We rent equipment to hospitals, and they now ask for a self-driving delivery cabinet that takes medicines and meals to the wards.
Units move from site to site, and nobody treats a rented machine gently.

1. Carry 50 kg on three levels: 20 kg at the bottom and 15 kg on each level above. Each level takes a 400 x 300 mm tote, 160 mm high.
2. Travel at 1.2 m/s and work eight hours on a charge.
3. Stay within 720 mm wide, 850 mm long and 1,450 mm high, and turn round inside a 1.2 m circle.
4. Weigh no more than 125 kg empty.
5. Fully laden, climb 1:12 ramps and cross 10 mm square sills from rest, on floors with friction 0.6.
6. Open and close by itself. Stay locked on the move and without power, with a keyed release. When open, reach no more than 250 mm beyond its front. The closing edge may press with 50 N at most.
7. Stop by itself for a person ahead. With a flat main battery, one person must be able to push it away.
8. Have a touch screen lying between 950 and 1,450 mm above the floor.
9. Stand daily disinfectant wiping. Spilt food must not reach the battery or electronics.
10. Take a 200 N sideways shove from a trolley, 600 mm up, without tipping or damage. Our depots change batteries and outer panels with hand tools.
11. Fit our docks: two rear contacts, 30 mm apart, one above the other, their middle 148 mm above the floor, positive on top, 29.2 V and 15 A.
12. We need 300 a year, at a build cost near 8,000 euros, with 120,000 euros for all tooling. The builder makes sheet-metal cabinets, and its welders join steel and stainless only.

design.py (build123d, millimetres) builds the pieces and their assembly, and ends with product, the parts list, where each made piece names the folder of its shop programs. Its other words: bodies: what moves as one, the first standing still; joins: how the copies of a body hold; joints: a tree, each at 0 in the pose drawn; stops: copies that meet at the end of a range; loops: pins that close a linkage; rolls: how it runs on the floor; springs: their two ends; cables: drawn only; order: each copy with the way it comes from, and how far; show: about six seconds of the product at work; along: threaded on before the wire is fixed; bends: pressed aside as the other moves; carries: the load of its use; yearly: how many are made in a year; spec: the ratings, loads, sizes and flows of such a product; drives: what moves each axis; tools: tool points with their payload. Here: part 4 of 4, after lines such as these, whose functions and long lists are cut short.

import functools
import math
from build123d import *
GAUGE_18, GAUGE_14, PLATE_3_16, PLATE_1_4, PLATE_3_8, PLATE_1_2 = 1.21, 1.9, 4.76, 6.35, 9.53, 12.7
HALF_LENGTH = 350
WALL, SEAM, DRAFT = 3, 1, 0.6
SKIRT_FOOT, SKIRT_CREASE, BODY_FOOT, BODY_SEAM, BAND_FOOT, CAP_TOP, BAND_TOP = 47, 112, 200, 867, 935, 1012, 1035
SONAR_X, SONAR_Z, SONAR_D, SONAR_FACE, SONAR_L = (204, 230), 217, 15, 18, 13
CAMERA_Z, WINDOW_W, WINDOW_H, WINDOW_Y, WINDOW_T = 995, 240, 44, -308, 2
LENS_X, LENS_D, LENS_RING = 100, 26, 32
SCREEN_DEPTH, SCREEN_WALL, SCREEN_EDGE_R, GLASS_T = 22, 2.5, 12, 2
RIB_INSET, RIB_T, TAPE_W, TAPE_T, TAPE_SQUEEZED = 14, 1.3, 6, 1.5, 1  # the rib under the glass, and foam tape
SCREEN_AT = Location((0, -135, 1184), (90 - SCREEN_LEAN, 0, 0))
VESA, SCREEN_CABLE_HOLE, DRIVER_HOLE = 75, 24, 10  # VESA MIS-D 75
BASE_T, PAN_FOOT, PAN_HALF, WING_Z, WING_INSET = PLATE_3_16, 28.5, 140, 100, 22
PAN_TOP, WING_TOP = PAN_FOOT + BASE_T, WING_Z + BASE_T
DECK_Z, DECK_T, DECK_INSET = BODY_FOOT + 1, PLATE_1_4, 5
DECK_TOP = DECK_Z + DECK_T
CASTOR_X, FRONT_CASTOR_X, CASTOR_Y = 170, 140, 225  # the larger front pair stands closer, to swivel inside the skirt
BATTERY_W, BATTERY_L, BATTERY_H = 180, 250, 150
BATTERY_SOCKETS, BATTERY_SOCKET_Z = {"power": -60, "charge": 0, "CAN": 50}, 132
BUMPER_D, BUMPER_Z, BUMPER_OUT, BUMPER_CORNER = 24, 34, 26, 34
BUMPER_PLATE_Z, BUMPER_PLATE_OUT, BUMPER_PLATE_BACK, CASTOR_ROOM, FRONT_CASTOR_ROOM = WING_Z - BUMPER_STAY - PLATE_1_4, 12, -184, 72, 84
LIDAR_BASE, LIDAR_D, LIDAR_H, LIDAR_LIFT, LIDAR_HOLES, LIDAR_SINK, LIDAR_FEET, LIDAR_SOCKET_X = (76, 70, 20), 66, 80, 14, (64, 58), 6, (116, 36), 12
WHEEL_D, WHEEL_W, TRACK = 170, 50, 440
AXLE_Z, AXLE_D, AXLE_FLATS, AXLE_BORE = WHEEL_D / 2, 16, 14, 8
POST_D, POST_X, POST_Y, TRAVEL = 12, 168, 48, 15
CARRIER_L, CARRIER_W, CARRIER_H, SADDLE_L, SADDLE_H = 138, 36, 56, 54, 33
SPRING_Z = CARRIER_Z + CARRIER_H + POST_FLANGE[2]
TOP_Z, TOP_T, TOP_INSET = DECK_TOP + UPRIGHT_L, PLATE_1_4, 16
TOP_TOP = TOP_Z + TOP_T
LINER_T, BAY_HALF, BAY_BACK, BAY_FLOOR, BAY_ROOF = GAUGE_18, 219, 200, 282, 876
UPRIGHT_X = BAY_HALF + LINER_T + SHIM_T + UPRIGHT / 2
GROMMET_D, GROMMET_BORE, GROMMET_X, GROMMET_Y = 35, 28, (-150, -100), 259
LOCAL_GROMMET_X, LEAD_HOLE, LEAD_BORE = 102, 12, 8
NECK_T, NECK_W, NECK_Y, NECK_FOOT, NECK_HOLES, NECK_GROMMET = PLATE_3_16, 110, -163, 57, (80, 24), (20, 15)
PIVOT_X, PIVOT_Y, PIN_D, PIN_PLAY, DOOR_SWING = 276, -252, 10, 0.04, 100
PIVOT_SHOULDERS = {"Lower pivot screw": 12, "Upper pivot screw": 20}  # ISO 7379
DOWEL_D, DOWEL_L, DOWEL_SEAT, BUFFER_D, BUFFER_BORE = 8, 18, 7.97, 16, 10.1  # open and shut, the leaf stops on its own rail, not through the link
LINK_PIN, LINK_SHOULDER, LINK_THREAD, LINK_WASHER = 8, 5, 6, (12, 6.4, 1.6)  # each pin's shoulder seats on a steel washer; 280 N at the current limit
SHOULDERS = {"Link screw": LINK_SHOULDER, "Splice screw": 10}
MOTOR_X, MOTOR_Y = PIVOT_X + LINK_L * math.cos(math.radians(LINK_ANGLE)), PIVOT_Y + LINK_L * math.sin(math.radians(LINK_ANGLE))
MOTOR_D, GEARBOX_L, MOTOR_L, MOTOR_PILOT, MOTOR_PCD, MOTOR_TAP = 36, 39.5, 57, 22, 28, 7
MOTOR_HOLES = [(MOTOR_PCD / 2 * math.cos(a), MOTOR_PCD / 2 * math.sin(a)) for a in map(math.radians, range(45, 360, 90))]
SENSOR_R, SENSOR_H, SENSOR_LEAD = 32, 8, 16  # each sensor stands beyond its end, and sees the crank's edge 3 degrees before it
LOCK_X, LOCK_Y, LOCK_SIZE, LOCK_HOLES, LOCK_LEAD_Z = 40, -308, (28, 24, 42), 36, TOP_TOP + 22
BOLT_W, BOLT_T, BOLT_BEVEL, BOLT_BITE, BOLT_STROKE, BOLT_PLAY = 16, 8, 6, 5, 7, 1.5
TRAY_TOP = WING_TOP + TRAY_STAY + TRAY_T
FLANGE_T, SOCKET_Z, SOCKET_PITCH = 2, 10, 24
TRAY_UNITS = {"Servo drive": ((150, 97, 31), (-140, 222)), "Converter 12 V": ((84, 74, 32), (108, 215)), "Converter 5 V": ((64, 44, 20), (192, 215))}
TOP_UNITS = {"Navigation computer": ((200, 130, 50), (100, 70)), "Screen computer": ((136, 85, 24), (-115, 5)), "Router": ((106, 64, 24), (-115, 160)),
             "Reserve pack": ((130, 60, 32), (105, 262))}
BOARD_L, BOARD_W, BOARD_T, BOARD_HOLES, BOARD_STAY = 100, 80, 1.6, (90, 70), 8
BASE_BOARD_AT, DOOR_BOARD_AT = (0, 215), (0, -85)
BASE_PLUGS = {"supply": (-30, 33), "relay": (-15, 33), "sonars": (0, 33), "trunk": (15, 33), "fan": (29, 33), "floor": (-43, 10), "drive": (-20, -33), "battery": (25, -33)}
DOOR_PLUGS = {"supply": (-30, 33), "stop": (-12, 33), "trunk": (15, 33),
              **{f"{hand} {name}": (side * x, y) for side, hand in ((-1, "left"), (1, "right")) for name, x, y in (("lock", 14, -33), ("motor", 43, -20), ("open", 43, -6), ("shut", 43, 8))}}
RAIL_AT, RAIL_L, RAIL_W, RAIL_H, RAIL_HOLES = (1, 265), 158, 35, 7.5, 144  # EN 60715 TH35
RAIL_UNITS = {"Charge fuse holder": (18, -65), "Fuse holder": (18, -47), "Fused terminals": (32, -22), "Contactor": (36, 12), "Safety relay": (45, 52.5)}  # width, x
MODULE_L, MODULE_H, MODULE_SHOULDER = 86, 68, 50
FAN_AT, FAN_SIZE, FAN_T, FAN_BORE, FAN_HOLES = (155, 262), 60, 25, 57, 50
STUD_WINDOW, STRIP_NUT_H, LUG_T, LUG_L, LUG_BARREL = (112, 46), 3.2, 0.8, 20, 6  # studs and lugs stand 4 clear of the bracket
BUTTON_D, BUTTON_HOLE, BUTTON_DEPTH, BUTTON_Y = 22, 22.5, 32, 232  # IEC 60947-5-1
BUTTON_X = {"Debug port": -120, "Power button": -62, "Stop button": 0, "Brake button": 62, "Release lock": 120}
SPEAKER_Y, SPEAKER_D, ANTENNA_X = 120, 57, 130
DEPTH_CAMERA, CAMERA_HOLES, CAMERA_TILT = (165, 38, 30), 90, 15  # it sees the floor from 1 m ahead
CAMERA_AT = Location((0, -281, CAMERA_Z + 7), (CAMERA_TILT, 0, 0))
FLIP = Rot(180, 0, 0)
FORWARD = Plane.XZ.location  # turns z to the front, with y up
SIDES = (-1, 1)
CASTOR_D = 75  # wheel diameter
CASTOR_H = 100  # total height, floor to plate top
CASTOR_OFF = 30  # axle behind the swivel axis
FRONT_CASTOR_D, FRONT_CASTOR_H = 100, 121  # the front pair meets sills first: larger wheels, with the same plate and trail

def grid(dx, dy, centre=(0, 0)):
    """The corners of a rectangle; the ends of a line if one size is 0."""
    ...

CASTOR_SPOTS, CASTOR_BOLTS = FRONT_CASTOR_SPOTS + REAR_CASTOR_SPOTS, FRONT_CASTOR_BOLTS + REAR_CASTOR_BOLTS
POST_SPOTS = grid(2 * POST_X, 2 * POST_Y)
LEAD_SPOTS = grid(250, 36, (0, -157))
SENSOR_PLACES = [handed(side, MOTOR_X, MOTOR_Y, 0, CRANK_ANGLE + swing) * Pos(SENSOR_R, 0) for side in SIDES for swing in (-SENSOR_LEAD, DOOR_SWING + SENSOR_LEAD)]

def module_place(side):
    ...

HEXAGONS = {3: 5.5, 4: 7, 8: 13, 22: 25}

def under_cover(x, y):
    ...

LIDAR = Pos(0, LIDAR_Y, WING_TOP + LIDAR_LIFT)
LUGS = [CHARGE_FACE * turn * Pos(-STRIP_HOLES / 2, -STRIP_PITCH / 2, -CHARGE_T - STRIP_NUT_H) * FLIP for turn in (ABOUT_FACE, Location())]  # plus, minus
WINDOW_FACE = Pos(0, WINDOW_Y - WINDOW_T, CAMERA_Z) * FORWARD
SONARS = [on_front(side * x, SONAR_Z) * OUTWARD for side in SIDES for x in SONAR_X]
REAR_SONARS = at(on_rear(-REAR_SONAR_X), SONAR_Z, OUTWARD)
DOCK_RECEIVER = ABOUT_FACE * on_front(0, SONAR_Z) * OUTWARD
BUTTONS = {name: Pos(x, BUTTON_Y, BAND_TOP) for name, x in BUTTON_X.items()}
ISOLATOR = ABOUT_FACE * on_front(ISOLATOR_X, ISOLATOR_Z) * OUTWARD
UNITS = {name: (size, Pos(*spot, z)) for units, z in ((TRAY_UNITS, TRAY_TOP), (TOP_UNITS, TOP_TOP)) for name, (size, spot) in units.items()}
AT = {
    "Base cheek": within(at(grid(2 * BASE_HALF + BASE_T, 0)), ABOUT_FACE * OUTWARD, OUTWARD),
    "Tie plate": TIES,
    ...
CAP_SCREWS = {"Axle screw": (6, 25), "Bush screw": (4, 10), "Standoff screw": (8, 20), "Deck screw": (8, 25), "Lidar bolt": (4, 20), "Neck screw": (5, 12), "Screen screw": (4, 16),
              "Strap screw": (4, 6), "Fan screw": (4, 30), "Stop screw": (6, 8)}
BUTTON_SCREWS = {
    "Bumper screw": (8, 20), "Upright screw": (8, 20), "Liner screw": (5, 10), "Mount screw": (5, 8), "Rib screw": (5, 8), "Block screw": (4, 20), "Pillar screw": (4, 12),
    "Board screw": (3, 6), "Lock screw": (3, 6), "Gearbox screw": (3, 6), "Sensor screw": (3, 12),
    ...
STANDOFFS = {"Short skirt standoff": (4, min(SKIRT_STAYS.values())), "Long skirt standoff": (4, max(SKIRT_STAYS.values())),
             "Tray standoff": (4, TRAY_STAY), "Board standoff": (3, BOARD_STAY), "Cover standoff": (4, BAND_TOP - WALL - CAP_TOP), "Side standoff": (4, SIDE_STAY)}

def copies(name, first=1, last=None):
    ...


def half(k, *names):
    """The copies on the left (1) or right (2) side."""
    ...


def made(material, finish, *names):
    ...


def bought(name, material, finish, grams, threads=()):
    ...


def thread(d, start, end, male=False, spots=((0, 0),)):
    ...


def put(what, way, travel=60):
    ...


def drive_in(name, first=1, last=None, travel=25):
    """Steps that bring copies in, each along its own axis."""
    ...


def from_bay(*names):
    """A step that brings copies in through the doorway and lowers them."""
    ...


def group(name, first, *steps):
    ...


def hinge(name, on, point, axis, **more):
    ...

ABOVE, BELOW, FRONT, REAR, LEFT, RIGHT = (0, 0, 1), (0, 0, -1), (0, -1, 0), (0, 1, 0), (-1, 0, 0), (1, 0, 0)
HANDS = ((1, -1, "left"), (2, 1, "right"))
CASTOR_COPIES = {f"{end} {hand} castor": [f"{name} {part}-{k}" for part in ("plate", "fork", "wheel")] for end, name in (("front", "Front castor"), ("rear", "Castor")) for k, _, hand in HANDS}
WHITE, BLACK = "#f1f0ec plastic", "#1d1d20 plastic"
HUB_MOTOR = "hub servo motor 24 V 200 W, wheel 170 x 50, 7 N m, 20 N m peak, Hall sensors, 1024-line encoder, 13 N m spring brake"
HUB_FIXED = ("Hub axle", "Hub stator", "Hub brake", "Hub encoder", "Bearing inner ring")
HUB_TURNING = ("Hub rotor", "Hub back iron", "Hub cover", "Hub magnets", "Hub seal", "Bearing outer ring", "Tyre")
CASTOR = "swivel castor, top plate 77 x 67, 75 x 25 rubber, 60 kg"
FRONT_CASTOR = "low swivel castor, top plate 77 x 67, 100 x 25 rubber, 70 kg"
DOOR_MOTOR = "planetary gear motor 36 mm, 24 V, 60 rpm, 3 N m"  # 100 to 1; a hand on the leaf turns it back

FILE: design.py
LOCK = "solenoid latch 24 V 20 W pulsed, bevelled bolt 16 x 8, 7 mm stroke, 7 N against a 1.5 N spring, power to unlock, with bolt contact and cable release"
LIDAR_UNIT = "2D safety lidar 24 V 4 W, PL d, switched protective fields to 3 m, two OSSD outputs, 15 m over Ethernet"
SCANNER = "code scanner module 5 V 1.5 W, USB"
TOUCH_SCREEN = "touch display 13.3 inch 12 V 9 W with cover glass, VESA 75"
FAN = "axial fan 60 x 60 x 25, 24 V 2 W, 38 m3/h"
BARREL = thread(BUTTON_D, 0, -16, True)

PIECES = {
    **made("ABS", WHITE, "Front skirt", "Rear skirt", "Left corner", "Right corner", "Side panel", "Rear shell", "Service hatch", "Cap", "Brow",
           "Left door", "Right door", "Left inner panel", "Right inner panel", "Lap strip"),
    **made("ABS", BLACK, "Top cover"),
    **made("PC-ABS", BLACK, "Sensor band"),
    **made("PC-ABS", WHITE, "Pedestal"),
    **made("PC-ABS", "#45474b plastic", "Screen housing"),
    **made("acrylic", "#060608 plastic", "Camera window"),  # black, clear to infrared
    **made("mild steel S235", "dark grey paint", "Base pan", "Base cheek", "Tie plate", "Battery tray", "Screen neck"),
    **made("mild steel S235", "zinc steel", "Axle cap", "Crank", "Deck standoff", "Bumper post"),
    **made("galvanised steel DX51D", "zinc steel", "Battery strap", "Lidar bracket", "Motor bracket", "Cable riser", "Camera bracket", "Side rib"),
    **made("aluminium 5052-H32", "aluminium", "Charging bracket", "Shell bracket", "Shell hanger"),
    **made("stainless steel 304", "stainless steel", "Liner wrap", "Liner side", "Liner shim", "Shelf rest", "Shelf", "Floor bearer", "Floor plate"),
    **made("stainless steel 303", "stainless steel", "Pivot post", "Crank shaft", "Shaft coupling"),
    **made("hardened shaft steel", "steel", "Guide post"),
    **made("aluminium 6061-T6", "aluminium", "Deck plate", "Top plate", "Electronics tray", "Bumper carrier", "Wheel carrier", "Corner splice", "Cap pillar", "Button pillar",
           "Door spine", "Door rail", "Door arm"),
    **made("aluminium 6063-T6", "aluminium", "Upright"),
    **made("phosphor bronze", "bronze", "Door link"),
    **made("copper", "nickel", "Charging strip"),
    **made("acetal (POM)", BLACK, "Charging block", "Stop sleeve"),
    **made("rubber NBR", "black rubber", "Stop ring", "Buffer ring"),
    **made("spring steel", "blackened steel", "Wheel spring"),
    **made("FR4", "green", "Base board", "Door board"),
    **made("mild steel S235", "dark grey paint", "Castor bridge"),
    **made("aluminium 6061-T6", "aluminium", "Left door rail"),
    "Hub axle": bought(HUB_MOTOR, "steel", "steel", 130),
    "Hub stator": bought(HUB_MOTOR, "steel and copper", "copper", 1150),
    "Hub brake": bought(HUB_MOTOR, "steel", "blackened steel", 1190),
    "Hub encoder": bought(HUB_MOTOR, "FR4", "green plastic", 20),
    "Hub rotor": bought(HUB_MOTOR, "aluminium", "black paint", 370),
    "Hub back iron": bought(HUB_MOTOR, "mild steel", "zinc steel", 280),
    "Hub cover": bought(HUB_MOTOR, "aluminium", "black paint", 140),
    "Hub magnets": bought(HUB_MOTOR, "NdFeB", "nickel", 210),
    "Hub seal": bought(HUB_MOTOR, "rubber NBR", "black rubber", 2),
    "Bearing inner ring": bought(HUB_MOTOR, "bearing steel 100Cr6", "steel", 12),
    "Bearing outer ring": bought(HUB_MOTOR, "bearing steel 100Cr6", "steel", 27),
    "Tyre": bought(HUB_MOTOR, "rubber", "black rubber", 440),
    "Castor plate": bought(CASTOR, "zinc steel", "zinc steel", 153),
    "Castor fork": bought(CASTOR, "zinc steel", "zinc steel", 194),
    "Castor wheel": bought(CASTOR, "rubber", "grey", 92),
    "Front castor plate": bought(FRONT_CASTOR, "zinc steel", "zinc steel", 153),
    "Front castor fork": bought(FRONT_CASTOR, "zinc steel", "zinc steel", 205),
    "Front castor wheel": bought(FRONT_CASTOR, "rubber", "grey", 161),
    "Bumper": bought("pressure-sensitive safety edge, EPDM, 24 mm, 8.2 kohm end resistor", "rubber EPDM", "black rubber", 260),
    "Battery": bought("LiFePO4 battery pack 25.6 V 40 Ah with handle, BMS protection and thermistor", "ABS case", "blue plastic", 11000),
    "Lidar base": bought(LIDAR_UNIT, "aluminium", "black paint", 250),
    "Lidar head": bought(LIDAR_UNIT, "PC", "#22080a plastic", 220),
    "Lidar lamp": bought(LIDAR_UNIT, "PC", "#ff3020 plastic", 0.03),
    "Sonar": bought("ultrasonic sensor 40 kHz 5 V 0.1 W, RS485, in a rubber snap sleeve", "rubber", "#e4e3df plastic", 8),
    "Cliff sensor": bought("infrared time-of-flight floor sensor 5 V 0.1 W, RS485, in a rubber snap sleeve", "rubber", "black plastic", 4),
    "Dock receiver": bought("infrared beacon sensor 38 kHz 5 V 0.1 W, RS485, in a rubber snap sleeve", "rubber", "#22080a plastic", 4),

    "Depth camera": bought("depth camera 5 V 2.5 W, USB 3", "aluminium", "black paint", 300, thread(4, -DEPTH_CAMERA[2] / 2, 8 - DEPTH_CAMERA[2] / 2, spots=grid(CAMERA_HOLES, 0, (0, 8)))),
    "Video camera": bought("video camera module 5 V 1 W, USB", "PC", "#0c0c10 plastic", 18),
    "Microphone": bought("microphone module 5 V 0.2 W, USB", "PC", "#0c0c10 plastic", 14),
    "Code scanner": bought(SCANNER, "PC", "#a9a9ad plastic", 40),
    "Scanner lens": bought(SCANNER, "PC", "#202024 plastic", 2),
    "Scanner lamp": bought(SCANNER, "PC", "white plastic", 0.03),
    "Card reader": bought("RFID card reader 13.56 MHz 5 V 0.5 W, USB", "PC", "#0c0c10 plastic", 30),
    "Display": bought(TOUCH_SCREEN, "aluminium", "#e9edf4 plastic", 1100, thread(4, SCREEN_WALL - SCREEN_DEPTH, SCREEN_WALL - SCREEN_DEPTH + 9, spots=grid(VESA, VESA))),
    "Screen glass": bought(TOUCH_SCREEN, "glass", "clear", 500),
    "Gasket": bought("silicone lip seal 8 x 13.5 with a slanted 0.6 lip, clip-on, joined to a frame", "silicone", "grey rubber", 100) | {"flexible": True},
    "Seam seal": bought("self-adhesive silicone lip seal 9 x 3", "silicone", "black rubber", 6) | {"flexible": True},
    "Floor gasket": bought("self-adhesive EPDM foam tape 6 x 1.5", "foam", "black rubber", 2),
    "Screen gasket": bought("double-sided adhesive EPDM foam tape 6 x 1.5", "foam", "black rubber", 2),
    "Spine bond": bought("elastic polyurethane adhesive, layer 18 x 0.6", "polyurethane rubber", "black rubber", 7),
    "Rail bond": bought("elastic polyurethane adhesive, layer 9.5 x 0.6", "polyurethane rubber", "black rubber", 1),
    "Strap pad": bought("self-adhesive EPDM foam tape 25 x 6", "foam", "black rubber", 4),
    "Door gearbox": bought(DOOR_MOTOR, "steel and zinc", "steel", 182, thread(3, 0, -MOTOR_TAP, spots=MOTOR_HOLES)),
    "Door motor": bought(DOOR_MOTOR, "zinc steel", "zinc steel", 215),
    "Door motor shaft": bought(DOOR_MOTOR, "steel C45", "steel", 11),
    "Lock solenoid": bought(LOCK, "steel", "zinc steel", 130),
    "Lock bolt": bought(LOCK, "steel", "blackened steel", 45),
    "End sensor": bought("inductive proximity sensor 24 V 0.2 W, NPN, 2 mm range, 20 x 8 x 8", "PBT", "orange plastic", 4),
    "Servo drive": bought("two-channel servo drive 24 V, 15 A, 30 A peak a channel, inrush limiter, two brake outputs with their own supply and release inputs, encoder outputs, CAN", "aluminium", "black paint", 450),
    "Converter 12 V": bought("DC-DC converter 24 V to 12 V 10 A", "aluminium", "aluminium", 280),
    "Converter 5 V": bought("DC-DC converter 24 V to 5 V 5 A", "aluminium", "aluminium", 70),
    "Navigation computer": bought("fanless computer 12 V 25 W", "aluminium", "dark grey paint", 1400),
    "Screen computer": bought("Android computer 12 V 6 W with audio amplifier", "aluminium", "black paint", 280),
    "Router": bought("Wi-Fi and 4G router 12 V 4 W", "aluminium", "blue paint", 160),
    "Reserve pack": bought("NiMH reserve battery 24 V 0.8 Ah with trickle charger and 3 A fuse", "aluminium", "grey paint", 380),
    "DIN rail": bought(f"DIN rail EN 60715 35 x 7.5 x {RAIL_L}", "zinc steel", "zinc steel", 54),
    "Charge fuse holder": bought("rail clip fuse holder with 20 A fuse, 32 V", "PA6", "light grey plastic", 70),
    "Fuse holder": bought("rail clip fuse holder with 40 A fuse, 32 V", "PA6", "light grey plastic", 70),
    "Fused terminals": bought("rail clip fused distribution terminals, 9 ways, 32 V", "PA6", "grey plastic", 120),
    "Contactor": bought("rail clip DC contactor 63 A with mirror contact, coil 24 V 3 W", "PA6", "dark grey plastic", 260),
    "Safety relay": bought("rail clip configurable safety relay 24 V 3 W with stop, OSSD, safety edge and encoder inputs, three 6 A safety contacts", "PA6", "yellow plastic", 300),
    "Fan frame": bought(FAN, "PBT", "black plastic", 38),
    "Fan rotor": bought(FAN, "PBT", "dark grey plastic", 26),
    "Isolator": bought("battery isolator switch with removable key, 48 V 63 A, 22 mm", "PA6", "red plastic", 60, thread(BUTTON_D, -WALL, 6, True)),
    "Stop button": bought("emergency stop switch 22 mm, 40 mm head, one piece, 2 NC, 24 V", "PA6", "red plastic", 50, BARREL),
    "Power button": bought("push button switch 22 mm, momentary, 24 V 2 A", "stainless steel 304", "stainless steel", 34, BARREL),
    "Brake button": bought("push button switch 22 mm, momentary, 24 V 5 A", "stainless steel 304", "stainless steel", 34, BARREL),
    "Release lock": bought("keyed pull-out emergency release 22 mm with two Bowden wires", "zinc alloy", "chrome", 70, BARREL),
    "Debug port": bought("USB panel socket 22 mm", "PA6", "black plastic", 15, BARREL),
    "Panel nut": bought("panel nut M22 x 1", "brass", "nickel", 5, thread(BUTTON_D, 0, 3)),
    "Speaker": bought("waterproof loudspeaker 57 x 17, 4 ohm, 3 W, IP67 at the front", "steel", "black paint", 45),
    "Antenna": bought("self-adhesive Wi-Fi and 4G patch antenna 100 x 20", "ABS", "black plastic", 10),
    **{name: bought(f"rubber grommet for a {d} mm hole, {d} x {way}, {t:.1f} mm panel", "rubber", "black rubber", grams) | {"flexible": True} for name, d, way, t, grams in (
        ("Deck grommet", GROMMET_D, GROMMET_BORE, DECK_T, 6), ("Top grommet", GROMMET_D, GROMMET_BORE, TOP_T, 5), ("Neck grommet", *NECK_GROMMET, NECK_T, 2),
        ("Base grommet", LEAD_HOLE, LEAD_BORE, BASE_T, 1), ("Lead grommet", LEAD_HOLE, LEAD_BORE, TOP_T, 1), ("Lock grommet", LEAD_HOLE, LEAD_BORE, GAUGE_14, 1))},
    "Post bush": bought("linear ball bush LMH12UU, 12 x 21 x 30, oval flange", "bearing steel 100Cr6", "steel", 68),
    "Post screw": bought("flanged button head screw ISO 7380-2 M6 x 12, 10.9", "alloy steel 10.9", "zinc steel", 4.3, thread(6, 0, -12, True)),
    "Pivot bush": bought("flanged plain bush 10 x 12 x 7, flange 18, plastic", "filled pa6 with solid lubricant", "dark grey plastic", 0.6),
    "Crank bush": bought("flanged plain bush 8 x 10 x 7.5, flange 15, plastic", "filled pa6 with solid lubricant", "dark grey plastic", 0.4),
    **{name: bought(f"shoulder screw 8 x {length}, M6, 12.9", "alloy steel 12.9", "blackened steel", 7.5 + 0.4 * length, thread(LINK_THREAD, 0, -11, True)) for name, length in SHOULDERS.items()},
    **{name: bought(f"shoulder screw 10 x {length}, M8, ISO 7379, 12.9", "alloy steel 12.9", "blackened steel", 14.5 + 0.6 * length, thread(8, 0, -13, True)) for name, length in PIVOT_SHOULDERS.items()},
    "Cross pin": bought("slotted spring pin ISO 8752 3 x 16, heavy duty", "spring steel", "blackened steel", 0.5),
    "Stop dowel": {"bought": f"ISO2338 {DOWEL_D}x{DOWEL_L}"},
    "Link washer": {"bought": "ISO7089 M6"},
    "Floor nut": bought("closed-end blind rivet nut M4, flat head, sheet 0.5-3, stainless", "stainless steel 304", "stainless steel", 2.2, thread(4, -5.5, -15)),
    "Slot nut": bought("T-slot nut with sprung ball, slot 8, M5, 20 x 13 x 8", "mild steel", "zinc steel", 10, thread(5, 1.2, -5.8)),
    "Ring lug": bought("insulated ring lug M4, 2.5 mm2", "copper", "tin", 1.2),
    "Hatch nut": bought("blind rivet nut M4, flat head, sheet 0.5-3, steel", "zinc steel", "zinc steel", 1.4, thread(4, -5.5, -10)),
    "Riser nut": {"bought": "CLINCH M4"},
    "Lidar nut": {"bought": "CLINCH M4"},
    "Band insert": {"bought": "INSERT M4x6"},
    "Castor bolt": {"bought": "ISO4017 M8x20"},
    "Castor nut": {"bought": "ISO7040 M8"},
    "Strip screw": {"bought": "ISO10642 M4x30"},
    "Strip nut": {"bought": "ISO4032 M4"},
    "Coupling screw": {"bought": "ISO4026 M4x5"},
    **{name: {"bought": f"ISO4762 M{d}x{length}"} for name, (d, length) in CAP_SCREWS.items()},
    **{name: {"bought": f"ISO7380 M{d}x{length}", "finish": "stainless steel"} for name, (d, length) in BUTTON_SCREWS.items()},
    **{name: bought(f"male-female hexagon standoff M{d} x {length} + {2 * d}, steel", "mild steel", "zinc steel", round(0.0066 * HEXAGONS[d] ** 2 * length, 1),
                    thread(d, 0, -2 * d, True) + thread(d, length, length - 2 * d)) for name, (d, length) in STANDOFFS.items()},
}

BODIES, JOINTS, STOPS, LOOPS, DRIVES = {"frame": []}, [], [], [], []
JOINS = [
    # MIG fillets on the base, spot welds on the tray and the rests, TIG seams on the liner
    *[[copy, "Base pan-1", "weld"] for copy in copies("Base cheek") + copies("Castor bridge") + ["Battery tray-1"]],
    *[[copy, "Liner wrap-1", "weld"] for copy in copies("Liner side")],
    *[[copy, f"Liner side-{k % 2 + 1}", "weld"] for k, copy in enumerate(copies("Shelf rest"))],
    *[[f"Shelf-{k // 2 + 1}", copy, "rests"] for k, copy in enumerate(copies("Shelf rest"))],
    *[[copy, "Deck plate-1", "glue"] for copy in copies("Stop ring", 5)],
    *[[copy, shell, "glue"] for copy, shell in zip(copies("Lap strip"), ("Left corner-1", "Right corner-1", "Rear shell-1", "Rear shell-1"))],
    *[[copy, "Rear shell-1", "snap"] for copy in copies("Sonar", 5) + ["Dock receiver-1"]],
    *[[copy, "Bumper carrier-1", "snap"] for copy in copies("Cliff sensor")],
    *[[copy, "Sensor band-1", "glue"] for copy in ("Camera window-1", "Code scanner-1", "Card reader-1")],  # adhesive gaskets
    *[[copy, "Camera window-1", "glue"] for copy in ("Video camera-1", "Microphone-1")],
    *[[copy, "Top cover-1", "glue"] for copy in copies("Antenna") + ["Speaker-1"]],
    *[[copy, "Sensor band-1", "press"] for copy in copies("Band insert")],  # knurled, and melted in
    *[[copy, "Cable riser-1", "press"] for copy in copies("Riser nut")],
    *[[copy, "Lidar bracket-1", "press"] for copy in copies("Lidar nut")],
    *[[copy, "Liner wrap-1", "crimp"] for copy in copies("Floor nut")],
    *[[copy, "Rear shell-1", "crimp"] for copy in copies("Hatch nut")],
    *[[f"Bumper-{k}", f"Bumper carrier-{k}", "glue"] for k in (1, 2)],
    ["Seam seal-1", "Left door-1", "glue"], ["Floor gasket-1", "Liner wrap-1", "glue"],  # self-adhesive
    *[["Screen gasket-1", copy, "glue"] for copy in ("Screen glass-1", "Screen housing-1")],
    ["Gasket-1", "Liner wrap-1", "clamp"],
    *[[f"{name}-1", "DIN rail-1", "clamp"] for name in RAIL_UNITS],
]
WHEEL_STEPS, DOOR_STEPS, DOOR_DRIVE_STEPS = [], [], []
for k, side, hand in HANDS:
    door, corner = f"{hand.title()} door-1", f"{hand.title()} corner-1"
    panel, seal = f"{hand.title()} inner panel-1", ["Seam seal-1"] if hand == "left" else []
    rail = "Left door rail-1" if hand == "left" else "Door rail-1"
    BODIES |= {
        f"{hand} suspension": half(k, "Wheel carrier", "Post bush", "Bush screw", "Axle cap", "Axle screw", "Stop sleeve", *HUB_FIXED),  # the sleeves only stand on the carrier
        f"{hand} wheel": half(k, *HUB_TURNING),
        f"{hand} door": [door, panel, rail, *half(k, "Door spine", "Spine bond", "Rail bond", "Door arm", "Spine screw", "Stop dowel", "Upper pivot screw"), f"Pivot bush-{k}", f"Link screw-{k}", f"Link washer-{k}", *seal],
        f"{hand} crank": [*half(k, "Door motor shaft", "Shaft coupling", "Coupling screw", "Crank shaft", "Crank", "Cross pin"), f"Link screw-{k + 2}", f"Link washer-{k + 2}"],
        f"{hand} link": [f"Door link-{k}"],
        f"{hand} bolt": [f"Lock bolt-{k}"],
    }
    JOINTS += [
        {"name": f"{hand} suspension", "type": "slide", "on": "frame", "moves": f"{hand} suspension", "at": [side * POST_X, 0, AXLE_Z], "axis": ABOVE, "range": [-TRAVEL, TRAVEL]},  # under 0 in a dip
        hinge(f"{hand} wheel", f"{hand} suspension", (side * TRACK / 2, 0, AXLE_Z), RIGHT),
        {"name": f"{hand} bolt", "type": "slide", "on": "frame", "moves": f"{hand} bolt", "at": [side * LOCK_X, LOCK_Y, TOP_TOP], "axis": ABOVE, "range": [0, BOLT_STROKE]},
        hinge(f"{hand} door", "frame", (side * PIVOT_X, PIVOT_Y, TOP_Z), (0, 0, side), range=[0, DOOR_SWING], after={f"{hand} bolt": BOLT_STROKE}),
        hinge(f"{hand} crank", "frame", (side * MOTOR_X, MOTOR_Y, TOP_TOP), (0, 0, side)),
        hinge(f"{hand} link", f"{hand} door", AT["Door link"][k - 1].position, ABOVE),
    ]
    LOOPS.append({"between": [f"{hand} link", f"{hand} crank"], "at": list(AT["Link screw"][k + 1].position), "axis": ABOVE})
    STOPS += [
        {"joint": f"{hand} suspension", "at": -TRAVEL, "between": [f"Post bush-{4 * k}", f"Stop ring-{2 * k}"]},
        {"joint": f"{hand} suspension", "at": TRAVEL, "between": [f"Stop sleeve-{2 * k}", f"Stop ring-{2 * k + 4}"]},
        *[{"joint": f"{hand} door", "at": end, "between": [f"Stop dowel-{n}", f"Buffer ring-{n}"]} for n, end in ((2 * k - 1, DOOR_SWING), (2 * k, 0))],
        *[{"joint": f"{hand} bolt", "at": end, "between": [f"Lock bolt-{k}", f"Lock solenoid-{k}"]} for end in (0, BOLT_STROKE)],
    ]
    DRIVES += [
        {"joint": f"{hand} wheel", "by": [f"Hub stator-{k}", f"Hub magnets-{k}"], "rated": 7, "peak": 20, "speed": 810, "brake": True},
        {"joint": f"{hand} door", "by": [f"Door gearbox-{k}", f"Door motor shaft-{k}"], "rated": 2.8, "peak": 2.8, "speed": 45},  # at the current limit; crank and link pass it on 1 to 1
        {"joint": f"{hand} bolt", "by": [f"Lock solenoid-{k}", f"Lock bolt-{k}"], "rated": 5, "peak": 5.5, "speed": 100},  # the coil's pull, less its spring
    ]
    JOINS += [
        [f"Pivot bush-{k}", f"Door arm-{k}", "press"], [f"Pivot bush-{k + 2}", "Top plate-1", "press"], [f"Crank bush-{k}", "Top plate-1", "press"],
        *[[copy, rail, "press"] for copy in half(k, "Stop dowel")], *[[copy, f"Crank shaft-{k}", "press"] for copy in half(k, "Cross pin")],
        *[[*pair, "glue"] for pair in zip(half(k, "Buffer ring"), half(k, "Stop screw"))], [f"Strap pad-{k}", f"Battery strap-{k}", "glue"],
        *[[copy, door, "glue"] for copy in (panel, f"Spine bond-{k}", f"Rail bond-{k}")],
        [f"Spine bond-{k}", f"Door spine-{k}", "glue"], [f"Rail bond-{k}", rail, "glue"],
        ["Corner splice-1", corner, "glue"],
        *[[copy, corner, "snap"] for copy in copies("Sonar", 2 * k - 1, 2 * k)],
    ]
    WHEEL_STEPS += [
        group(f"{hand} drive", f"Wheel carrier-{k}", *drive_in("Post bush", 4 * k - 3, 4 * k, 35), *drive_in("Bush screw", 8 * k - 7, 8 * k),
              put(half(k, *HUB_FIXED, *HUB_TURNING), ABOVE, 120), put(f"Axle cap-{k}", ABOVE, 100), *drive_in("Axle screw", 4 * k - 3, 4 * k)),
        put(f"@{hand} drive", ABOVE, 220),
    ]
    DOOR_STEPS += [
        group(f"{hand} rail", rail, put(half(k, "Stop dowel"), ABOVE)),
        group(f"{hand} arm", f"Door arm-{k}", *drive_in("Pivot bush", k, k)),
        group(f"{hand} door frame", f"Door spine-{k}", put(f"@{hand} rail", ABOVE), put(f"@{hand} arm", BELOW), *drive_in("Spine screw", 4 * k - 3, 4 * k),
              put(f"Spine bond-{k}", FRONT), put(f"Rail bond-{k}", FRONT)),
        group(f"{hand} leaf", door, put([panel, *seal], REAR, 100), put(f"@{hand} door frame", REAR, 120)),  # bonded in a jig that sets the gaps
        {"put": [f"@{hand} leaf"], "path": [[0, 0, 0.3], [0, -190, 0]]},
        *drive_in("Lower pivot screw", k, k, 40), *drive_in("Upper pivot screw", k, k, 40),
        put([f"Link washer-{k}", f"Link washer-{k + 2}"], BELOW, 25), {"put": [f"Door link-{k}"], "path": [[0, 0, -20], [-6 * side, 0, 0], [0, 190, 0], [60 * side, 0, 0]]},
        put([f"Link screw-{k}", f"Link screw-{k + 2}"], BELOW, 25),
    ]
    DOOR_DRIVE_STEPS += [
        group(f"{hand} crank", f"Crank shaft-{k}", put(f"Crank-{k}", ABOVE), put(f"Shaft coupling-{k}", BELOW), *drive_in("Cross pin", 2 * k - 1, 2 * k)),
        group(f"{hand} door drive", half(k, "Door gearbox", "Door motor", "Door motor shaft"), put(f"Motor bracket-{k}", ABOVE), *drive_in("Gearbox screw", 4 * k - 3, 4 * k),
              put(f"@{hand} crank", ABOVE), *drive_in("Coupling screw", k, k, 10)),
        {"put": [f"@{hand} door drive"], "path": [[0, 0, -25], [80 * side, 0, 0]]}, *drive_in("Mount screw", 2 * k - 1, 2 * k),
    ]
for (name, (_, fork, wheel)), (x, y) in zip(CASTOR_COPIES.items(), CASTOR_SPOTS):
    d, height = (FRONT_CASTOR_D, FRONT_CASTOR_H) if y < 0 else (CASTOR_D, CASTOR_H)
    BODIES |= {name: [fork], f"{name} wheel": [wheel]}
    JOINTS += [hinge(name, "frame", (x, y, height), ABOVE), hinge(f"{name} wheel", name, (x, y + CASTOR_OFF, d / 2), RIGHT)]

ORDER = [
    # Base
    {"put": ["Base pan-1"]}, put(half(1, "Base cheek"), LEFT), put(half(2, "Base cheek"), RIGHT), put("Battery tray-1", ABOVE, 100), put(copies("Castor bridge"), ABOVE),
    *[put(castor, BELOW, 100) for castor in CASTOR_COPIES.values()], *drive_in("Castor bolt"),
    *[{"put": [copy], "path": [[0, 0, -22], [math.copysign(12, x - CASTOR_SPOTS[k // 4][0]), 0, 0], [0, 0, -90]]} for k, (copy, (x, y)) in enumerate(zip(copies("Castor nut"), CASTOR_BOLTS))],
    put(copies("Guide post") + copies("Deck standoff"), ABOVE, 100), *drive_in("Post screw", 1, 4), *drive_in("Standoff screw"),
    put(copies("Stop ring", 1, 4), ABOVE, 180), *WHEEL_STEPS,
    put(copies("Stop sleeve"), ABOVE, 120), put(copies("Wheel spring"), ABOVE, 120),
    put(copies("Bumper post"), BELOW, 110), *drive_in("Bumper screw", 1, 8), put(copies("Bumper carrier"), BELOW), *drive_in("Bumper screw", 9), put(copies("Bumper"), BELOW),
    *drive_in("Cliff sensor"), put(copies("Base grommet"), ABOVE, 100),
    *drive_in("Tie plate"), *drive_in("Tie screw"), put("Battery-1", ABOVE, 200),
    *[step for k in (1, 2) for step in (group(f"strap {k}", f"Battery strap-{k}", put(f"Strap pad-{k}", BELOW, 170)), put(f"@strap {k}", ABOVE, 200))], *drive_in("Strap screw"),
    *drive_in("Tray standoff"), put("Electronics tray-1", ABOVE, 100), *drive_in("Tray screw"),
    put([f"{name}-1" for name in TRAY_UNITS], ABOVE, 100), *drive_in("Unit screw", 1, 8), *drive_in("Board standoff", 1, 4), put("Base board-1", ABOVE, 100), *drive_in("Board screw", 1, 4),
    put(["Charging bracket-1"] + copies("Shell bracket", 13), ABOVE, 100), *drive_in("Charging bracket screw"), *drive_in("Bracket screw", 13),
    group("contacts", "Charging block-1", put(copies("Charging strip"), REAR), *drive_in("Strip screw", travel=35), *drive_in("Strip nut", 1, 4), *drive_in("Ring lug"), *drive_in("Strip nut", 5)),
    put("@contacts", REAR), *drive_in("Block screw"),
    group("lidar mount", "Lidar bracket-1", *drive_in("Lidar nut")), put("@lidar mount", ABOVE, 100), *drive_in("Lidar screw"),
    put(["Lidar base-1", "Lidar head-1", *copies("Lidar lamp")], ABOVE, 100), *drive_in("Lidar bolt", travel=90),
    *drive_in("Short skirt standoff"), *drive_in("Long skirt standoff"), put("Front skirt-1", ABOVE, 170), *drive_in("Skirt screw", 1, 4),
    # Deck and cabinet
    group("deck", "Deck plate-1", put(copies("Upright") + copies("Pivot post") + copies("Deck grommet"), ABOVE), *drive_in("Upright screw", 1, 6),
          put(copies("Shell bracket", 1, 10), ABOVE), put(copies("Shell bracket", 11, 12) + copies("Stop ring", 5), BELOW), *drive_in("Bracket screw", 1, 12), *drive_in("Splice screw")),
    put("@deck", ABOVE), *drive_in("Deck screw", travel=30), *drive_in("Post screw", 5),
    put("DIN rail-1", ABOVE), *drive_in("Rail screw"), *[put(f"{name}-1", RIGHT, RAIL_L / 2 + width - x) for name, (width, x) in RAIL_UNITS.items()],
    put(["Fan frame-1", "Fan rotor-1"], ABOVE), *drive_in("Fan screw", travel=40),
    group("riser", "Cable riser-1", *drive_in("Riser nut")), put("@riser", ABOVE),
    put(copies("Floor bearer"), ABOVE), *drive_in("Bearer screw"), {"put": copies("Riser screw", 1, 2), "path": [[0, 0, 90], [0, -60, 0]]},
    group("liner", "Liner wrap-1", put("Liner side-1", LEFT), put("Liner side-2", RIGHT), put(copies("Shelf rest"), FRONT, 550), *drive_in("Floor nut"), from_bay("Floor gasket-1")),
    put(copies("Slot nut"), ABOVE, 620), put("@liner", ABOVE, 650), put(copies("Liner shim"), ABOVE, 710), *drive_in("Liner screw"),
    group("top", "Top plate-1", put(copies("Top grommet") + copies("Lead grommet") + copies("Pivot bush", 3) + copies("Crank bush"), ABOVE),
          put(copies("Cap pillar") + ["Button pillar-1"], ABOVE), *drive_in("Pillar screw"), put(copies("End sensor"), BELOW), *drive_in("Sensor screw"), *drive_in("Stop screw"), *drive_in("Buffer ring")),
    put("@top", ABOVE), *drive_in("Upright screw", 7), *drive_in("Riser screw", 3),
    from_bay("Floor plate-1"), *drive_in("Floor screw"), from_bay(*copies("Shelf")), put("Gasket-1", FRONT, 80),
    # Doors and their surround
    *DOOR_DRIVE_STEPS, *DOOR_STEPS, put(copies("Shell hanger"), ABOVE, 100), *drive_in("Hanger screw"),
    put(half(1, "Side rib"), LEFT), put(half(2, "Side rib"), RIGHT), *drive_in("Rib screw"),
    group("surround", "Left corner-1", put("Right corner-1", RIGHT), put(["Corner splice-1", *copies("Lap strip", 1, 2)], REAR), *drive_in("Sonar", 1, 4)),
    put("@surround", FRONT, 230), *drive_in("Panel screw", 1, 6), put("Brow-1", FRONT, 230), *drive_in("Panel screw", 7, 10),
    *[put(half(k, "Lock solenoid", "Lock bolt"), ABOVE) for k in (1, 2)], *drive_in("Lock screw"),
    # Head
    put("Screen neck-1", ABOVE, 140), *drive_in("Neck screw"), put("Neck grommet-1", -Plane(SCREEN_AT).z_dir),
    group("camera", "Depth camera-1", put("Camera bracket-1", -Plane(CAMERA_AT).z_dir), *drive_in("Camera screw", 1, 2), *drive_in("Lock grommet")),
    put("@camera", ABOVE, 100), *drive_in("Camera screw", 3),
    group("band", "Sensor band-1", *drive_in("Band insert"), put("Camera window-1", FRONT), put(["Video camera-1", "Microphone-1"], FRONT),
          put(["Code scanner-1", "Scanner lens-1", *copies("Scanner lamp")], Plane(module_place(1)).z_dir), put("Card reader-1", Plane(module_place(-1)).z_dir)),
    put("@band", FRONT, 150), *drive_in("Band screw"),
    put([f"{name}-1" for name in TOP_UNITS], ABOVE, 120), *drive_in("Unit screw", 9), *drive_in("Board standoff", 5, travel=130), put("Door board-1", ABOVE, 120), *drive_in("Board screw", 5, travel=130),
    # Covers and screen
    group("rear skirt", "Rear skirt-1", put("Isolator-1", -Plane(ISOLATOR).z_dir), *drive_in("Panel nut", 6)), put("@rear skirt", REAR, 230), *drive_in("Skirt screw", 5),
    group("rear shell", "Rear shell-1", *drive_in("Hatch nut"), put(copies("Lap strip", 3), FRONT), *drive_in("Sonar", 5), put("Dock receiver-1", REAR)), put("@rear shell", REAR, 230),
    *drive_in("Side standoff"), put("Side panel-1", LEFT), put("Side panel-2", RIGHT), *drive_in("Panel screw", 11), put("Service hatch-1", REAR), *drive_in("Hatch screw"),
    put("Cap-1", ABOVE, 360), *drive_in("Cover standoff"),
    group("cover", "Top cover-1", put([f"{name}-1" for name in BUTTONS], ABOVE), *drive_in("Panel nut", 1, 5, 40), put(copies("Antenna") + ["Speaker-1"], BELOW)),
    put("@cover", ABOVE, 220), *drive_in("Cover screw"), put("Pedestal-1", ABOVE, 200),
    group("display", ["Display-1", "Screen glass-1"], put("Screen gasket-1", -Plane(SCREEN_AT).z_dir), put("Screen housing-1", -Plane(SCREEN_AT).z_dir)),
    put("@display", Plane(SCREEN_AT).z_dir), *drive_in("Screen screw", travel=130),
]


# ---- Harness

def cable(d, *points, colour="black"):
    """A cable along a polyline whose corners are rounded to four diameters, where there is room."""
    points = [Vector(p) for p in points]
    legs = [b - a for a, b in zip(points, points[1:])]
    room = [leg.length * (0.98 if k in (0, len(legs) - 1) else 0.49) for k, leg in enumerate(legs)]
    rows = [(points[0], legs[0])]
    for k, (corner, a, b) in enumerate(zip(points[1:], legs, legs[1:])):
        reach = min(4 * d * max(math.tan(math.radians(a.get_angle(b) / 2)), 0.6), room[k], room[k + 1])
        rows += [(corner - a.normalized() * reach, a), (corner + b.normalized() * reach, b)]
    rows = [row for row, last in zip(rows, [(points[-1],), *rows]) if min((row[0] - last[0]).length, (row[0] - points[-1]).length) > 2] + [(points[-1], legs[-1])]
    return {"d": d, "finish": f"{colour} rubber", "through": [["frame", [round(c, 1) for c in p], [round(c, 3) for c in way.normalized()]] for p, way in rows]}


def level(z, *spots):
    return [(*tuple(spot)[:2], z) for spot in spots]


def lane(x, k):
    """One of eight places round a large grommet."""
    return x + 9.5 * math.cos(k * math.tau / 8), GROMMET_Y + 9.5 * math.sin(k * math.tau / 8)


def socket(name, k, side, z=None, out=22):
    """From the k-th socket on a unit's front (-1) or rear (1) straight out, then up to z."""
    (length, width, _), place = UNITS[name]
    end = place.position + (SOCKET_PITCH * (k - (int(length - 16) // SOCKET_PITCH - 1) / 2), side * width / 2, SOCKET_Z)
    bend = end + (0, side * out, 0)
    return [end, bend, *(level(z, bend) if z else [])]


def terminal(name, dx, dy, z):
    """From a screw terminal on a rail module's shoulder up to z."""
    spot = (RAIL_UNITS[name][1] + dx, RAIL_AT[1] + dy)
    return level(DECK_TOP + MODULE_SHOULDER, spot) + level(z, spot)


def base_plug(name, z):
    spot = Vector(BASE_BOARD_AT) + BASE_PLUGS[name]
    return level(TRAY_TOP + BOARD_STAY + BOARD_T, spot) + level(z, spot)


def door_plug(name, z):
    spot = Vector(DOOR_BOARD_AT) + DOOR_PLUGS[name]
    return level(TOP_TOP + BOARD_STAY + BOARD_T, spot) + level(z, spot)


def battery_socket(name, dx, out):
    return level(PAN_TOP + GAUGE_14 + BATTERY_SOCKET_Z, *[(BATTERY_SOCKETS[name] + dx, BATTERY_L / 2 + 7 + y) for y in (0, out)])


def behind(place, depth, out, dx=0, dy=0):
    """From the back of a panel unit, along its axis."""
    return [(place * Pos(dx, dy, -z)).position for z in (depth, depth + out)]


def button_lead(name, z):
    return behind(BUTTONS[name], BUTTON_DEPTH, BAND_TOP - BUTTON_DEPTH - z)


def lug_lead(place):
    return behind(place * Pos(0, 0, LUG_BARREL / 2) * Rot(0, -90, 0), LUG_L, 40)


def lock_lead(x):
    return level(LOCK_LEAD_Z, (x, LOCK_Y + LOCK_SIZE[1] / 2), (x, -256))


def bumper_lead(end):
    """From the inside of the front (-1) or rear (1) bumper, under its carrier."""
    return level(BUMPER_PLATE_Z - 2, (0, end * (HALF_LENGTH + BUMPER_OUT - BUMPER_D)))


def run(d, start, *rest, colour="black"):
    """Joins two ends; a lane between them is climbed from the level before it to the level after it."""
    *between, end = rest
    points = [*start, *between, *end[::-1]]
    return cable(d, *[q for k, p in enumerate(points) for q in ([(*p, Vector(points[k + step]).Z) for step in (-1, 1)] if len(tuple(p)) == 2 else [p])], colour=colour)


def wheel_cable(side, hand, *rest):
    """Leaves the hollow axle, and rises in a free loop to the frame."""
    fixed = run(7, [(side * 120, 70, 175), (side * 120, 90, 175)], *rest, colour="orange")
    axle_end = side * (POST_X - CARRIER_W / 2 - 2)
    moving = [[f"{hand} suspension", *row] for row in (([side * (TRACK / 2 - 1), 0, AXLE_Z], [-side, 0, 0]), ([axle_end, 0, AXLE_Z], [-side, 0, 0]), ([side * 120, 0, AXLE_Z + 28], [0, 0, 1]))]
    return fixed | {"through": moving + fixed["through"]}


POWER, SIGNAL = ([lane(x, k) for k in range(8)] for x in GROMMET_X)
LOCAL = [lane(LOCAL_GROMMET_X, k) for k in range(8)]
TERMINALS, RELAY, DRIVE, NAVIGATION, ANDROID = "Fused terminals", "Safety relay", "Servo drive", "Navigation computer", "Screen computer"

CABLES = [
    # Battery and drive supply, single cores of 6 mm2
    run(5, battery_socket("power", 7, 38), behind(ISOLATOR, 30, 35, -8), colour="red"),
    run(5, behind(ISOLATOR, 30, 0, 8)[:1], POWER[1], terminal("Fuse holder", 0, 33, 296), colour="red"),
    run(5, battery_socket("power", -7, 28), POWER[7], terminal(TERMINALS, -11, 34, 302)),
    run(5, terminal("Fuse holder", -5, -27, 290), terminal(TERMINALS, 11, -36, 291), colour="red"),
    run(5, terminal(TERMINALS, -10, -39, 300), terminal("Contactor", 0, -39, 306), colour="red"),
    run(5, terminal("Contactor", -8, 30, 324), POWER[3], socket(DRIVE, 0.2, 1, 176, 29), colour="red"),
    run(5, terminal(TERMINALS, -4, 28, 310), POWER[4], socket(DRIVE, -0.2, 1, 176)),
    # Charging, single cores of 2.5 mm2
    run(4, lug_lead(LUGS[0]), LOCAL[2], terminal("Charge fuse holder", 0, 33, 366), colour="red"),
    run(4, terminal("Charge fuse holder", 0, -38, 359), LOCAL[4], *level(190, (70, 230), (5, 190)), battery_socket("charge", 5, 22), colour="red"),
    run(4, lug_lead(LUGS[1]), *level(190, (-38, 270), (-5, 190)), battery_socket("charge", -5, 22)),
    # Fused 24 V branches, two cores each
    run(4, terminal(TERMINALS, 5, -27, 298), LOCAL[5], socket("Converter 12 V", 0, 1, 171, 34)),
    run(4, terminal(TERMINALS, 11, -27, 285), LOCAL[0], socket("Converter 5 V", 0, 1, 166, 36)),
    run(4, terminal(TERMINALS, 3, 28, 317), SIGNAL[1], base_plug("supply", 166)),
    run(4, terminal(TERMINALS, -7, -27, 358), POWER[6], door_plug("supply", 968)),
    run(4, terminal(TERMINALS, 10, 37, 371), SIGNAL[4], socket(DRIVE, 3, 1, 160, 35)),
    run(4, terminal(TERMINALS, 2, -32, 276), terminal(RELAY, -5, -27, 280)),
    run(3, terminal(TERMINALS, -10, 38, 387), POWER[1], socket("Reserve pack", 0, 1, 946, 16)),
    # 12 V and 5 V to the head
    run(4, socket("Converter 12 V", 1, 1, 194, 26), (-118, 278, 182), POWER[0], socket(NAVIGATION, 6, 1, 954)),
    run(4, socket("Converter 5 V", 1, 1, 185, 46), (-118, 283, 182), POWER[2], socket(NAVIGATION, 5, 1, 972)),
    run(4, socket(NAVIGATION, 1, 1, out=87), socket("Router", 1, 1, out=30)),
    run(4, socket("Router", 1, -1)[:1], socket(ANDROID, 2, 1)[:1]),
    # Wheels: phases, Hall sensors, encoder and brake in one jacket
    wheel_cable(-1, "left", socket(DRIVE, 3, -1)),
    wheel_cable(1, "right", (120, 144, TRAY_TOP + SOCKET_Z), socket(DRIVE, 4, -1, out=29.5)),
    # Stop circuit and panel
    run(4, terminal(RELAY, 5, -39, 345), SIGNAL[2], button_lead("Stop button", 978), colour="yellow"),
    run(3, bumper_lead(-1), (0, 2 - CASTOR_Y), *level(116, (-97, -146), (-97, -125)), *level(180, (-97, -60), (-97, 150)), SIGNAL[6], terminal(RELAY, -5, 28, 338), colour="yellow"),
    run(3, bumper_lead(1), (0, CASTOR_Y), (252, CASTOR_Y, WING_TOP + 8), (252, CASTOR_Y, 188), LOCAL[6], terminal(RELAY, 16, -27, 304), colour="yellow"),
    run(4, terminal(RELAY, -15, -39, 302), POWER[6], socket(DRIVE, 0.8, 1, 168, 18), colour="yellow"),
    run(3, terminal(RELAY, -15, 32, 296), SIGNAL[2], socket(DRIVE, 2, 1, 152, 17), colour="yellow"),
    run(4, terminal(RELAY, 16, -39, 380), POWER[7], door_plug("stop", 962), colour="yellow"),
    run(3, terminal(RELAY, 6, 39, 282), terminal("Contactor", 8, 32, 280), colour="yellow"),
    run(3, terminal(RELAY, 5, 28, 290), LOCAL[3], base_plug("relay", 178), colour="yellow"),
    run(3, battery_socket("CAN", 8, 16), (58, 175, 185), SIGNAL[7], button_lead("Power button", 984), colour="grey"),
    run(4, socket("Reserve pack", 2, 1, 970, 18), behind(BUTTONS["Brake button"], BUTTON_DEPTH, 33, 4), colour="grey"),
    run(4, socket(DRIVE, 1.2, 1, 164, 20), SIGNAL[3], behind(BUTTONS["Brake button"], BUTTON_DEPTH, 16, -4), colour="grey"),
    run(4, button_lead("Debug port", 972), socket(NAVIGATION, 2, 1, 972)),
    # CAN and Ethernet
    run(3, base_plug("drive", 156), (-58, 200, 156), (-58, 292.5, TRAY_TOP + SOCKET_Z), socket(DRIVE, 4, 1), colour="purple"),
    run(3, base_plug("battery", 167), battery_socket("CAN", -6, 22), colour="purple"),
    run(3, base_plug("trunk", 154), SIGNAL[0], socket(NAVIGATION, 3, 1, 949), colour="purple"),
    run(3, socket(NAVIGATION, 0, -1, 950), door_plug("trunk", 950), colour="purple"),
    run(5, socket(NAVIGATION, 0, 1, out=79), socket("Router", 2, 1), colour="blue"),
    run(5, socket("Router", 2, -1)[:1], socket(ANDROID, 3, 1)[:1], colour="blue"),
    # Lidar, with slack to draw it out; sonars, dock receiver, cliff sensors and fan
    *[run(d, behind(LIDAR * Pos(dx, LIDAR_BASE[1] / 2, 7) * FORWARD, 12, 36 - dx / 2), *level(126, (66 + dx / 2, -207 - dx / 2), (66 + dx / 2, -164 + dx / 4), (x, -164 + dx / 4), (x, -125)),
          *level(178, (x, -60), (x, 150)), way, end, colour=colour)
      for d, dx, x, way, end, colour in ((5, LIDAR_SOCKET_X, -103, SIGNAL[5], socket(NAVIGATION, 4, 1, 966), "blue"), (4, -LIDAR_SOCKET_X, -109, POWER[5], terminal(RELAY, 5, -27, 352), "yellow"))],

    *[run(3, behind(SONARS[a], SONAR_L, out, 0, dy), behind(SONARS[b], SONAR_L, out, 0, dy), colour="grey") for a, b, out, dy in ((1, 0, 16, -2), (0, 2, 40, 2), (2, 3, 16, -2))],
    run(3, behind(SONARS[3], SONAR_L, 24, 0, 2), (215.5, 218, SONAR_Z), (122, 218, 228), LOCAL[7], base_plug("sonars", 165), colour="grey"),
    run(3, behind(SONARS[1], SONAR_L, 24, 0, 2), *level(SONAR_Z + 2, (-215.5, 250), (-170, 284)), behind(REAR_SONARS[0], SONAR_L, 24, 0, 2), colour="grey"),
    *[run(3, behind(sonar, SONAR_L, 13, 0, -2), behind(DOCK_RECEIVER, SONAR_L, 13, -2 * side), colour="grey") for side, sonar in zip(SIDES, REAR_SONARS)],
    run(3, behind(AT["Cliff sensor"][0], SONAR_L, 16), (0, -250, 63), behind(AT["Cliff sensor"][1], SONAR_L, 16, -2), colour="grey"),
    run(3, behind(AT["Cliff sensor"][1], SONAR_L, 28, 2), (0, -2 - CASTOR_Y), *level(116, (-70, -172), (-115, -166), (-115, -125)), *level(186, (-115, -60), (-115, 150)), base_plug("floor", 186), colour="grey"),
    run(3, [(FAN_AT[0] - FAN_SIZE / 2, LOCAL[1][1], DECK_TOP + 20)], LOCAL[1], base_plug("fan", 158)),
    # Head
    run(4, behind(CAMERA_AT * FORWARD, DEPTH_CAMERA[1] / 2 + 6, 30), (76, -200, CAMERA_Z), socket(NAVIGATION, 2, -1, CAMERA_Z)),
    run(3, behind(module_place(-1), 14, 25), socket(ANDROID, 0, -1, 985)),
    run(3, behind(WINDOW_FACE, 24, 35, -LENS_X), socket(ANDROID, 1, -1, CAMERA_Z)),
    run(3, behind(WINDOW_FACE, 24, 35, LENS_X), (110, -62, 1002), socket(ANDROID, 2, -1, 1002)),
    run(3, behind(module_place(1), 24, 25), (150, -56, 987), socket(ANDROID, 3, -1, 987)),
    run(5, behind(SCREEN_AT, SCREEN_DEPTH - SCREEN_WALL - 6, 48), (0, -84, 974), socket(ANDROID, 4, -1, 974)),
    run(3, behind(under_cover(0, SPEAKER_Y) * FLIP, 17, 25), socket(ANDROID, 4, 1, 945)),
    *[run(2, behind(place * FLIP, 4, 32, 0, -30 * side), socket("Router", 0, -side, 996)) for side, place in zip(SIDES, AT["Antenna"])],
]
for k, side, hand in HANDS:
    (x, y), motor_way = LEAD_SPOTS[2 * k - 2:2 * k]
    CABLES += [
        run(4, behind(AT["Door motor"][k - 1], GEARBOX_L + MOTOR_L + 2, 24), (side * UPRIGHT_X, motor_way[1]), (side * 180, motor_way[1], TOP_Z - 22), motor_way, door_plug(f"{hand} motor", 954)),
        run(3, lock_lead(side * LOCK_X - 2), *level(947, (side * 66, -215), (side * 66, -140)), door_plug(f"{hand} lock", 947)),
        run(4, lock_lead(side * LOCK_X + 1.7), (40 + 50 * side, -226, 960), (BUTTON_X["Release lock"] + 4 * side, -190, 978), behind(BUTTONS["Release lock"], BUTTON_DEPTH, 25, 4 * side)),  # Bowden wire
        *[run(3, level(TOP_Z - SENSOR_H / 2, (spot.X - side * 4, spot.Y), (side * 210, spot.Y)), (side * 165, y + 10 * way, TOP_Z - 16), (x, y + 1.8 * way),
              door_plug(f"{hand} {end}", 962 + 3 * way), colour="grey")
          for end, way, place in zip(("shut", "open"), (1, -1), SENSOR_PLACES[2 * k - 2:]) for spot in [(place * Pos(-8, 0)).position]],
    ]

product = {
    "name": "Hospital delivery robot",
    "yearly": 300,
    "pieces": PIECES,
    "bodies": BODIES,
    "joins": JOINS,
    "joints": JOINTS,
    "stops": STOPS,
    "loops": LOOPS,
    "drives": DRIVES,
    "springs": [{"copy": f"Wheel spring-{k}", "from": ["frame", [x, y, DECK_Z]], "to": [f"{'left' if x < 0 else 'right'} suspension", [x, y, SPRING_Z]]} for k, (x, y) in enumerate(POST_SPOTS, 1)],
    "bends": [["Gasket-1", "Left door-1"], ["Gasket-1", "Right door-1"], ["Seam seal-1", "Right door-1"]],
    "rolls": {"along": FRONT, "wheels": [["left wheel", "Tyre-1"], ["right wheel", "Tyre-2"], *[[f"{name} wheel", wheel] for name, (*_, wheel) in CASTOR_COPIES.items()]]},
    # Rails
    #   battery 25.6 V, 40 A fuse: pack -> isolator -> fuse holder -> fused terminals, 6 mm2; the power button wakes the pack's BMS
    #   drive 25.6 V, 18 A, 40 A peak: terminals -> contactor (63 A) -> servo drive, 6 mm2
    #   24 V branches from the terminals: converters 7.5 A and 2 A, door board 5 A, the drive's logic 1 A, base board 1 A, safety relay and lidar 1 A, reserve pack 1 A
    #   brakes 25.6 V, 3 A: terminals -> a contact of the safety relay -> the drive's brake supply
    #   12 V, 10 A: converter -> navigation computer -> router -> screen computer -> display
    #   5 V, 5 A: converter -> the navigation computer's USB ports
    #   charge 29.2 V, 15 A: strips -> 20 A fuse -> the pack's charge port, 2.5 mm2; the BMS keeps the strips dead off the dock
    # Drivers and inputs
    #   each hub motor, its Hall sensors, encoder and brake: one channel of the servo drive (15 A, 30 A peak, brake output), 7 mm cable through the axle
    #   each door motor: a DRV8871 on the door board, limited to 0.94 A, 4 mm lead; each latch: a FET there, pulsed at 0.9 A to unlock, 3 mm lead
    #   without power the latches stay locked; the release lock lifts both by Bowden wires, and the leaves pull open by their grip
    #   four end sensors and two bolt contacts: inputs of the door board, 3 mm leads; a leaf is driven onto its stop until its bolt drops, and travel waits for both
    #   stop button (two channels), both bumpers, the lidar's two OSSDs and the drive's encoder outputs: inputs of the safety relay, yellow leads
    #   its three contacts break the contactor's coil, the brakes' supply and, on the stop button, the door bridges' supply
    #   it sets the lidar's field by speed: 1.2 m at 1.2 m/s, against a laden stop of 0.6 m level and 1 m down a 1:12 ramp
    #   astern and at the dock it allows 0.1 m/s, which stops within a bumper's 14 mm
    #   fan: a FET on the base board; six sonars, the dock receiver and two cliff sensors: its RS485 port, chained; 3 mm leads
    #   CAN: pack, servo drive, base board, navigation computer, door board; lidar: Ethernet; depth camera: USB 3 to the navigation computer
    #   video camera, microphone, scanner, card reader, display and speaker: screen computer
    "cables": CABLES,  # their plugs and ties are left off, and each is one line for all its cores
    "order": ORDER,  # the harness is plugged in as its units go in
    "tools": [{"on": "Floor plate-1", "at": [0, -40, BAY_FLOOR + TAPE_SQUEEZED + GAUGE_14], "payload_kg": 50}],  # 20 kg lie on the floor and 15 on each shelf
    "carries": [{"on": ["Floor plate-1"], "newtons": 200}, {"on": ["Shelf-1"], "newtons": 150}, {"on": ["Shelf-2"], "newtons": 150}],
    "show": [
        {"move": {"roll": 700}, "seconds": 2},
        {"move": {"left bolt": BOLT_STROKE, "right bolt": BOLT_STROKE}, "seconds": 0.2},
        {"move": {"left door": DOOR_SWING, "right door": DOOR_SWING}, "seconds": 2.3},
        {"move": {"left door": 0, "right door": 0}, "seconds": 2.3},
        {"move": {"left bolt": 0, "right bolt": 0}, "seconds": 0.2},
        {"move": {"roll": 1200}, "seconds": 1.5},
    ],
    "spec": {
        "size": [643, 752, 1288],
        "grams": 100000,
        "volts": 25.6, "watts": 120, "run_hours": 8,
    },
}
